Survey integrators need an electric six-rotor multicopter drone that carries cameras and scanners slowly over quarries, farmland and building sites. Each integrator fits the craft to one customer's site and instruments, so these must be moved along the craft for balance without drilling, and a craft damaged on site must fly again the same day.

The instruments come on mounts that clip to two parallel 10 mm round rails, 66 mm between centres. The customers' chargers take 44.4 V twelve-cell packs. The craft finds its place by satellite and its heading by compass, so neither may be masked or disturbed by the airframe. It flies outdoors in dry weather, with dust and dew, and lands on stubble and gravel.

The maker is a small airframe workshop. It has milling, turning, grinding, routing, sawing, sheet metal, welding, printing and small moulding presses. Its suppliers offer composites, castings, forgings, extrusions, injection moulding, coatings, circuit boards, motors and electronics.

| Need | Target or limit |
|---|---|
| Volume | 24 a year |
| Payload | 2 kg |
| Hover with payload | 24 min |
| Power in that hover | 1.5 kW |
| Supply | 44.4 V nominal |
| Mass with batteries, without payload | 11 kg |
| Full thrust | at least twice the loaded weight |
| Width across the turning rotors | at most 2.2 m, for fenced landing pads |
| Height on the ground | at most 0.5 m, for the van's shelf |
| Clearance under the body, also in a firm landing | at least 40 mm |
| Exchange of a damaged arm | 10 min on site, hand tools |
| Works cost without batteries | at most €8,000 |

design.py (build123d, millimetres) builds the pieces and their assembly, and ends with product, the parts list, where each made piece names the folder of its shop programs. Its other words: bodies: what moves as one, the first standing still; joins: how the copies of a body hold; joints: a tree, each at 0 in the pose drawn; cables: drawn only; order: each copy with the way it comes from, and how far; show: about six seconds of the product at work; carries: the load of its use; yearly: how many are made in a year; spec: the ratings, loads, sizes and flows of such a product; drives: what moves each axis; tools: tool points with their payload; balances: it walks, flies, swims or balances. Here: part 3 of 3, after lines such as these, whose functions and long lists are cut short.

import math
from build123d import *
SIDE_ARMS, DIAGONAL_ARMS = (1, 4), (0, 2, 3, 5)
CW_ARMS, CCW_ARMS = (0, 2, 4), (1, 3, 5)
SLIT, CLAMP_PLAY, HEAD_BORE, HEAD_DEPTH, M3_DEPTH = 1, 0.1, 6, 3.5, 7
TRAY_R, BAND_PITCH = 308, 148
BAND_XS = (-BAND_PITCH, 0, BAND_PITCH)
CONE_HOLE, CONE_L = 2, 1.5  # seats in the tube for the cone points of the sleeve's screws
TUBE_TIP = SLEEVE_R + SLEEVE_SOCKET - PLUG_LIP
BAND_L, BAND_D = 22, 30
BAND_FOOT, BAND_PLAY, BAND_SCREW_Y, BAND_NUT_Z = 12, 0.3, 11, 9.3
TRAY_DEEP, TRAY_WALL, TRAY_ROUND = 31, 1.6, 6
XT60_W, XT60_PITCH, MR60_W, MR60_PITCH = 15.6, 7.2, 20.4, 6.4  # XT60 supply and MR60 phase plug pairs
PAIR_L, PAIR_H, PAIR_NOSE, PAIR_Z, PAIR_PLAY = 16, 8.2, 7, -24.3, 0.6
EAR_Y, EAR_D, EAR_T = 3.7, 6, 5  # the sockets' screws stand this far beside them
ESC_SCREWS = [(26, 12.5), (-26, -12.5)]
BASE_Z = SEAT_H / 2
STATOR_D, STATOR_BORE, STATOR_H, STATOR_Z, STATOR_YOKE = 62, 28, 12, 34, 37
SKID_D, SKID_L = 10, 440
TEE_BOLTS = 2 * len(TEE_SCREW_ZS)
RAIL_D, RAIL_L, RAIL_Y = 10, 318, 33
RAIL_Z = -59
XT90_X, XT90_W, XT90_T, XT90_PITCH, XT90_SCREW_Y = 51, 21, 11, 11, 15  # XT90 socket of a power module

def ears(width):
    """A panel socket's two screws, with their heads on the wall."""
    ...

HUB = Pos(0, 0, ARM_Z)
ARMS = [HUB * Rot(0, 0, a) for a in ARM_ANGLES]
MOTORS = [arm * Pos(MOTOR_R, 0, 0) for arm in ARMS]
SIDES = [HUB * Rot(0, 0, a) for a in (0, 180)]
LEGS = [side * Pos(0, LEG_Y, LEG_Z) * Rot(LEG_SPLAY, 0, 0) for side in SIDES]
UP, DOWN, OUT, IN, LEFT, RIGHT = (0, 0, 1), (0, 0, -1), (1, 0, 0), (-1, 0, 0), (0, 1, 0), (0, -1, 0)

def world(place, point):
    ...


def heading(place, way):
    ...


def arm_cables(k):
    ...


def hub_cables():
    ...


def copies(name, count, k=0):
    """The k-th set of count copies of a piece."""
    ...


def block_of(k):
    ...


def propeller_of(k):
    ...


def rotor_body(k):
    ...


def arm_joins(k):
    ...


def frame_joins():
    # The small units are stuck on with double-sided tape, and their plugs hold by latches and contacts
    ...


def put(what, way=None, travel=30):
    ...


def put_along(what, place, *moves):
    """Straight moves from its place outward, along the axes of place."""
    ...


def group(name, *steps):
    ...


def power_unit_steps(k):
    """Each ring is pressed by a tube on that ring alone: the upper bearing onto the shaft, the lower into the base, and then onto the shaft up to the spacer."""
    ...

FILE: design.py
def arm_steps(k):
    n, arm, inboard, outboard = k + 1, ARMS[k], heading(ARMS[k], IN), heading(ARMS[k], OUT)
    bands = [group(f"band {b + 1}", put(f"Band-{b + 1}"), put_along(f"Band nut-{b + 1}", arm, (0, 0, -BAND_NUT_Z - 1), (BAND_L, 0, 0)),
                   put(copies("Tray insert", 2, b), DOWN)) for b in range(3 * k, 3 * k + 3)]
    slide, screws = PAIR_NOSE + TRAY_WALL + 0.5, copies("Socket screw", 4, k)
    return [*bands,
            group(f"block {n}", put(block_of(k)), put(copies("Shear dowel", 2, k), UP, 40), put(f"Cross pin-{n}", heading(arm, LEFT), 40),
                  *([put(f"Pinch screw-{n}", UP)] if k in SIDE_ARMS else [])),
            group(f"arm {n}", put(f"Arm tube-{n}"), put(f"Tube plug-{n}", outboard, 60),
                  *[put(f"@band {3 * k + i + 1}", outboard, TUBE_TIP - TRAY_R - x + BAND_L) for i, x in enumerate(BAND_XS)], put(copies("Band screw", 3, k), UP)),
            group(f"tray {n}", put(f"Tray-{n}"), put(f"Motor controller-{n}", UP), put(copies("Controller screw", 2, k), DOWN),
                  put_along(f"Arm socket-{n}", arm, (slide, 0, 0), (0, 0, 30)), put(screws[:2], inboard, 10),
                  put_along(f"Phase socket-{n}", arm, (-slide, 0, 0), (0, 0, 30)), put(screws[2:], outboard, 10), put(f"Tray lid-{n}", UP))]


def leg_steps(k):
    n, outside, inside = k + 1, heading(LEGS[k], LEFT), heading(LEGS[k], RIGHT)
    ends, down = copies("Skid end", 2, k), heading(LEGS[k], DOWN)
    return [group(f"leg {n}", put(f"Leg socket-{n}"), put(f"Leg-{n}", down, 45), put(f"Leg pod-{n}", down, 130), put(("Compass-1", "Radio receiver-1")[k], outside),
                  put(f"Skid tee-{n}", down, 40), put(f"Skid-{n}", OUT, SKID_L), put([f"Skid screw-{n}", *copies("Tee screw", TEE_BOLTS, k)], outside),
                  put([f"Skid nut-{n}", *copies("Tee nut", TEE_BOLTS, k)], inside),
                  put(copies("Buffer", 2, k), DOWN), put(ends[0], heading(LEGS[k], OUT)), put(ends[1], heading(LEGS[k], IN))),
            put(f"@leg {n}", down, 40), put(copies("Leg bolt", 2, k), heading(LEGS[k], OUT), 40), {"put": [f"Cable tie-{n}"], "in_place": "tied"}]


def cradle_steps():
    sides = [group(f"side {k + 1}", put(f"Cradle side-{k + 1}"), put(copies("Cradle liner", 2, k), heading(SIDES[k], RIGHT))) for k in (0, 1)]
    return [*sides,
            group("cradle frame", put("Cradle web-1"), put("@side 1", LEFT), put("@side 2", RIGHT), put("Stop rod-1", OUT), put("Stop rod-2", IN),
                  put(copies("Stop screw", 2), LEFT), put(copies("Stop screw", 2, 1), RIGHT)),
            group("cradle", put("Battery plate-1"), put("@cradle frame", DOWN), put(copies("Cradle screw", 4), UP), put(copies("Cradle nut", 4), DOWN),
                  put("Cradle floor-1", DOWN), put(copies("Floor screw", 4), DOWN), put(copies("Cradle nut", 4, 1), UP))]


def order():
    steps = [step for k in range(6) for step in power_unit_steps(k) + arm_steps(k)] + cradle_steps()
    steps += [group(f"hanger {h}", put(f"Rail hanger-{h}"), put(f"Grommet-{h}", OUT)) for h in range(1, 5)]
    steps += [group("stand", put("Antenna stand-1"), put(copies("Stand insert", 4), DOWN), put("Satellite receiver-1", UP)),
              group("floor", put("Bottom plate-1"), *[put(f"@hanger {h}", DOWN) for h in range(1, 5)], put(copies("Hanger screw", 8), UP),
                    put("@stand", UP), put(copies("Stand screw", 2), UP), put(copies("Stand nut", 2), DOWN))]
    steps += [put("Top plate-1"), put("Distribution board-1", DOWN), *[put(f"@block {k + 1}", DOWN) for k in range(6)], put(copies("Top screw", 12), UP),
              put(copies("Clamp bolt", 8) + copies("Spacer bolt", 8), UP, 60), put(copies("Spacer", 8), DOWN, 55), put("@floor", DOWN, 50),
              put(copies("Bottom screw", 12), DOWN), put(copies("Leg bracket", 2), DOWN), put(copies("Hub nut", 16), DOWN)]
    steps += [*[put(f"@arm {k + 1}", heading(ARMS[k], OUT), 60) for k in range(6)], put(copies("Arm screw", 6), DOWN),
              put([f"Pinch screw-{k + 1}" for k in DIAGONAL_ARMS], DOWN),
              put("Flight controller-1", DOWN), put(copies("Carrier screw", 4), DOWN), put("Arming switch-1", DOWN)]
    for k in (0, 1):
        steps += [put(copies("Signal plug", 3, k) + copies("Port plug", 3, k), heading(SIDES[k], LEFT), 7),
                  put(copies("Rail clamp", 2, k), DOWN), put(f"Rail-{k + 1}", OUT, RAIL_L)]
    steps += [put(copies("Power module", 2), DOWN), put("@cradle", DOWN, 60), put(copies("Rail clamp screw", 4) + copies("Rail pinch screw", 4), DOWN),
              put(copies("Module screw", 4), DOWN), *leg_steps(0), *leg_steps(1)]
    for k in range(6):
        n, inboard, outboard = k + 1, heading(ARMS[k], IN), heading(ARMS[k], OUT)
        steps += [put(f"@tray {n}", DOWN, 12), put(copies("Tray screw", 6, k), DOWN), put(f"Arm plug-{n}", inboard, 10),
                  put(f"@power unit {n}", outboard, 70), put(copies("Sleeve screw", 3, k), UP), put(f"Phase plug-{n}", outboard, 10),
                  put(propeller_of(k), UP), put(f"Propeller cap-{n}", UP), put(f"Propeller screw-{n}", UP)]
    return steps + [put("Battery-1", OUT, 60), put("Battery-2", IN, 60), *[{"put": copies("Strap", 2, k), "in_place": "wound"} for k in (0, 1)],
                    put(copies("Battery plug", 2), DOWN, 12)]


def made(name, material, finish):
    return {name: {"folder": name.lower().replace(" ", "_"), "material": material, "finish": finish}}


def tapped(*holes):
    return [{"male": False, "d": 3, "pitch": 0.5, "from": list(a), "to": list(b)} for a, b in holes]


def ear_threads(width):
    return tapped(*[(world(ear, (0, 0, -TRAY_WALL)), world(ear, (0, 0, -TRAY_WALL - EAR_T))) for ear in ears(width)])


ALLOY, STRONG = "aluminium 6061-T6", "aluminium 7075-T6"
LAMINATE = "phenolic laminate"  # black, fabric-based: the plates are sized for it, and it insulates the board and passes the satellites' signal
TUBE = STRONG
BRIGHT, ORANGE, CRIMSON, DARK, CARBON = "aluminium", "#d07a34 anodised", "#c0281e anodised", "#242424 anodised", "#101010 anodised"
STATOR_KIT = "frameless outrunner stator 6212, 24 slots, 105 rpm/V, 0.29 ohm, 12S, 2 N m peak"
XT60, MR60 = "XT60 plug pair with two signal pins and panel flange, 60 A", "MR60 three-pole plug pair with panel flange, 60 A"
RATED, PEAK, TOP_RPM, PEAK_THRUST, PEAK_AMPS, PAYLOAD_KG = 1.2, 2, 4000, 61, 22, 2


def spin(degrees):
    return {f"rotor {k + 1}": degrees for k in range(6)}


product = {
    "name": "Six-rotor survey drone",
    "yearly": 24,
    "pieces": {
        **made("Top plate", LAMINATE, "#141414 plastic"), **made("Bottom plate", LAMINATE, "#141414 plastic"),
        **made("Distribution board", "FR4", "#d9bd62 plastic"), **made("Antenna stand", "PA12", "black plastic"),
        **made("Side clamp", ALLOY, BRIGHT), **made("Arm holder", ALLOY, ORANGE), **made("Spacer", ALLOY, ORANGE),
        **made("Arm tube", TUBE, CARBON), **made("Tube plug", ALLOY, BRIGHT),
        **made("Band", "PA12", "#e6e6e3 plastic"), **made("Tray", "PA12", "#dcdcd9 plastic"), **made("Tray lid", "PA12", "#dcdcd9 plastic"),
        **made("Sleeve", ALLOY, BRIGHT), **made("Motor seat", ALLOY, BRIGHT), **made("Seat cap", "PA12", "#8c8c8c plastic"),
        **made("Motor base", ALLOY, BRIGHT), **made("Bell", STRONG, BRIGHT), **made("Shaft", "stainless steel 303", "stainless steel"),
        **made("Bearing spacer", ALLOY, BRIGHT), **made("Propeller cap", ALLOY, DARK),
        **made("Sleeve bush", LAMINATE, "#141414 plastic"), **made("Motor bush", LAMINATE, "#141414 plastic"),
        **made("Leg bracket", STRONG, CRIMSON), **made("Leg socket", ALLOY, DARK), **made("Leg", TUBE, CARBON), **made("Leg pod", "PA12", "black plastic"),
        **made("Skid tee", "PA12", "black plastic"), **made("Skid", TUBE, CARBON), **made("Skid end", "rubber EPDM", "black rubber"),
        **made("Rail hanger", ALLOY, CRIMSON), **made("Rail", TUBE, CARBON), **made("Rail clamp", ALLOY, DARK),
        **made("Battery plate", LAMINATE, "#141414 plastic"), **made("Cradle side", "aluminium 5052-H32", DARK), **made("Cradle floor", LAMINATE, "#141414 plastic"),
        **made("Cradle web", LAMINATE, "#141414 plastic"), **made("Stop rod", LAMINATE, "#141414 plastic"),
        "Clockwise propeller": {"bought": "carbon propeller 24 x 8 inch, clockwise", "finish": "#0e0e0e plastic", "material": "carbon fibre", "grams": 95},
        "Anticlockwise propeller": {"bought": "carbon propeller 24 x 8 inch, anticlockwise", "finish": "#0e0e0e plastic", "material": "carbon fibre", "grams": 95},
        "Stator": {"bought": STATOR_KIT, "finish": "steel", "material": "electrical steel M270-35A", "grams": 92},
        "Winding": {"bought": STATOR_KIT, "finish": "copper", "material": "copper", "grams": 70},
        "Magnet ring": {"bought": "frameless outrunner rotor 6212, 28 N42SH magnets in a 2 mm steel ring", "finish": "steel", "material": "steel", "grams": 85},
        "Motor controller": {"bought": "potted field-oriented motor controller, 12S, 40 A, with current limit and heat sink", "finish": DARK, "material": "aluminium",
                             "grams": 55, "threads": tapped(*[((x, y, 0), (x, y, M3_DEPTH)) for x, y in ESC_SCREWS])},
        "Signal plug": {"bought": "keyed servo plug, 3 ways, 2.54", "finish": "black plastic", "material": "PA6", "grams": 0.4},
        "Port plug": {"bought": "JST GH plug, 6 ways", "finish": "white plastic", "material": "PA6", "grams": 0.2},
        "Arm socket": {"bought": XT60, "finish": "yellow plastic", "material": "PA6", "grams": 5, "threads": ear_threads(XT60_W)},
        "Arm plug": {"bought": XT60, "finish": "yellow plastic", "material": "PA6", "grams": 3},
        "Phase socket": {"bought": MR60, "finish": "black plastic", "material": "PA6", "grams": 6, "threads": ear_threads(MR60_W)},
        "Phase plug": {"bought": MR60, "finish": "black plastic", "material": "PA6", "grams": 4},
        "Power module": {"bought": "power module 60 V 90 A with XT90 socket, Hall current sensor and protected 5.3 V 3 A regulator", "finish": "black plastic",
                         "material": "PA6", "grams": 35, "threads": tapped(*[((0, s * XT90_SCREW_Y, 0), (0, s * XT90_SCREW_Y, M3_DEPTH)) for s in (1, -1)])},
        "Battery plug": {"bought": "XT90-S anti-spark plug, 90 A", "finish": "yellow plastic", "material": "PA6", "grams": 8},
        "Battery": {"bought": "semi-solid lithium polymer battery 12S 44.4 V 8 Ah 15C, with protection and thermistor", "finish": "#2b2b2e plastic", "material": "lithium polymer", "grams": 1550},
        "Strap": {"bought": "hook-and-loop band 20 x 330", "finish": "black fabric", "material": "fabric", "grams": 6},
        "Flight controller": {"bought": "flight controller 5 V 3 W, two supply inputs, three damped inertial sensors, barometer, 8 outputs", "finish": "#303030 plastic", "material": "ABS", "grams": 75},
        "Cradle liner": {"bought": "self-adhesive soft open-cell foam tape 10 x 4", "finish": "black foam", "material": "foam", "grams": 0.5},
        "Satellite receiver": {"bought": "GNSS receiver, patch antenna on its own ground plane, cased, 5 V, CAN", "finish": "black plastic", "material": "ABS", "grams": 30},
        "Compass": {"bought": "sealed three-axis compass, 5 V, CAN", "finish": "black plastic", "material": "ABS", "grams": 6},
        "Radio receiver": {"bought": "2.4 GHz control and telemetry receiver, 5 V", "finish": "black plastic", "material": "ABS", "grams": 10},
        "Arming switch": {"bought": "arming switch with lamp and buzzer, 5 V", "finish": "black plastic", "material": "ABS", "grams": 5},
        "Grommet": {"bought": "rubber grommet, 9.5 bore, for a 14 hole in a 6 panel", "finish": "black rubber", "material": "rubber", "grams": 1.3},
        "Buffer": {"bought": "FOOT 12x8"}, "Cable tie": {"bought": "cable tie 2.5 x 100", "finish": "black plastic", "material": "PA6", "grams": 0.3},
        "Bearing outer ring": {"bought": "BEARING 6900"}, "Bearing inner ring": {"bought": "BEARING 6900"},
        "Wave spring": {"bought": "bearing preload wave spring for a 22 bore, 2.8 free, 60 N at 1.6", "finish": "steel", "material": "spring steel", "grams": 0.4},
        "Shim": {"bought": "shim washer DIN 988 10 x 16 x 0.5", "finish": "steel", "material": "steel", "grams": 0.3},
        "Retaining clip": {"bought": "DIN6799 8"}, "Drive dowel": {"bought": "ISO2338 4x16"},
        "Shear dowel": {"bought": "ISO2338 6x40"}, "Cross pin": {"bought": "ISO2338 4x26"}, "Seat pin": {"bought": "ISO2338 3x8"},
        "Propeller screw": {"bought": "ISO7380 M6x16", "finish": "blackened steel"},
        "Clamp bolt": {"bought": "ISO4762 M3x55", "finish": "stainless steel"}, "Spacer bolt": {"bought": "ISO4762 M3x55", "finish": "copper"},
        "Top screw": {"bought": "ISO7380 M3x12", "finish": "copper"}, "Stand screw": {"bought": "ISO4762 M3x14", "finish": "stainless steel"},

        "Motor screw": {"bought": "ISO4762 M4x10"}, "Leg bolt": {"bought": "ISO4762 M4x30"},
        "Band screw": {"bought": "ISO4026 M3x5", "finish": "stainless steel"}, "Band nut": {"bought": "ISO4032 M3"},
        "Sleeve screw": {"bought": "cone-point set screw ISO 4027 M4 x 8", "finish": "blackened steel", "material": "steel", "grams": 0.5,
                         "threads": [{"male": True, "d": 4, "pitch": 0.7, "from": [0, 0, 0], "to": [0, 0, CONE_L - 8]}]},
        "Pinch screw": {"bought": "ISO4762 M3x16"}, "Tee screw": {"bought": "ISO4762 M3x16"}, "Arm screw": {"bought": "ISO7380 M3x16"},
        **{name: {"bought": "ISO7380 M3x6"} for name in ("Controller screw", "Socket screw")},
        **{name: {"bought": "ISO7380 M3x8"} for name in ("Lock screw", "Floor screw", "Stop screw")},
        **{name: {"bought": "ISO7380 M3x10"} for name in ("Tray screw", "Cradle screw", "Rail clamp screw", "Module screw")},
        **{name: {"bought": "ISO7380 M3x12"} for name in ("Bottom screw", "Hanger screw")},
        "Rail pinch screw": {"bought": "ISO7380 M3x20"}, "Skid screw": {"bought": "ISO7380 M3x20"}, "Carrier screw": {"bought": "ISO7380 M3x25"},
        **{name: {"bought": "ISO10511 M3"} for name in ("Hub nut", "Tee nut", "Skid nut", "Cradle nut", "Stand nut")},
        **{name: {"bought": "INSERT M3x4"} for name in ("Tray insert", "Stand insert")},
    },
    "bodies": {"frame": [], **{f"rotor {k + 1}": rotor_body(k) for k in range(6)}},
    "joins": [join for k in range(6) for join in arm_joins(k)] + frame_joins(),
    "joints": [{"name": f"rotor {k + 1}", "type": "hinge", "on": "frame", "moves": f"rotor {k + 1}", "at": world(MOTORS[k], (0, 0, STATOR_Z)),
                "axis": list(DOWN if k in CW_ARMS else UP)} for k in range(6)],
    "drives": [{"joint": f"rotor {n}", "by": [f"Stator-{n}", f"Magnet ring-{n}"], "rated": RATED, "peak": PEAK, "speed": 6 * TOP_RPM, "brake": False} for n in range(1, 7)],
    "tools": [{"on": "Rail-1", "at": world(HUB, (120, RAIL_Y, RAIL_Z)), "payload_kg": PAYLOAD_KG}],  # the payload hangs across both rails
    "balances": True,
    "carries": [{"on": copies("Rail", 2), "newtons": 10 * PAYLOAD_KG}],
    # Main rail: two 12S 8 Ah packs in parallel, charged alike, 44.4 V (50.4 full); 34 A in the hover with payload, 132 A with all six at their peak.
    #   Each pack carries half (66 A): XT90-S (90 A) - power module - 10 AWG pair, side by side all the way - eyes in the board.
    # Motors 1 to 6: 40 A fuse - eyes in the board - 14 AWG pair under the tube - XT60 on the tray - motor controller (40 A) - MR60 on the tray -
    #   16 AWG phases through the sleeve - winding. Full throttle on 44.4 V gives 2 N m, 4,000 rpm and 61 N on 22 A, and each controller's limit is set
    #   to that; without it a full pack would drive 27 A (82 A through each XT90). The controllers sense and brake the rotors through the windings.
    #   Flight controller's outputs 1 to 6 - signal pair - the XT60's signal pins - motor controller.
    # 5 V rails: each power module, 3 A - six-core lead, with the voltage and current signals - its own input of the flight controller; either will do.
    #   The flight controller feeds the satellite receiver and the compass (CAN), the radio receiver and the arming switch, each by its own lead.
    #   The heading comes from the compass, low on a leg.
    # Stop: at the arming switch or the radio's motor cut, the flight controller stops all six motors; pulling both XT90s cuts the main rail.
    "cables": [lead for k in range(6) for lead in arm_cables(k)] + hub_cables(),
    # All leads are soldered on the bench, a motor's plug once its leads are through the sleeve's bush. The hub is built upside down with the
    # board's leads laid beside the blocks; plugs and power modules hang on them, pass the bottom plate's openings as it goes on, and are
    # listed where they are made fast
    "order": order(),
    "show": [{"move": spin(180), "seconds": 1.5}, {"move": spin(900), "seconds": 1.5, "steady": True}, {"move": spin(3240), "seconds": 3, "steady": True}],
    "spec": {"grams": 11000, "volts": 44.4, "watts": 1500, "run_hours": 0.4,
             "loads": [{"on": f"Motor seat-{n}", "newtons": PEAK_THRUST, "way": list(UP), "at": world(MOTORS[n - 1], (0, 0, BASE_Z))} for n in (1, 2)]},
}
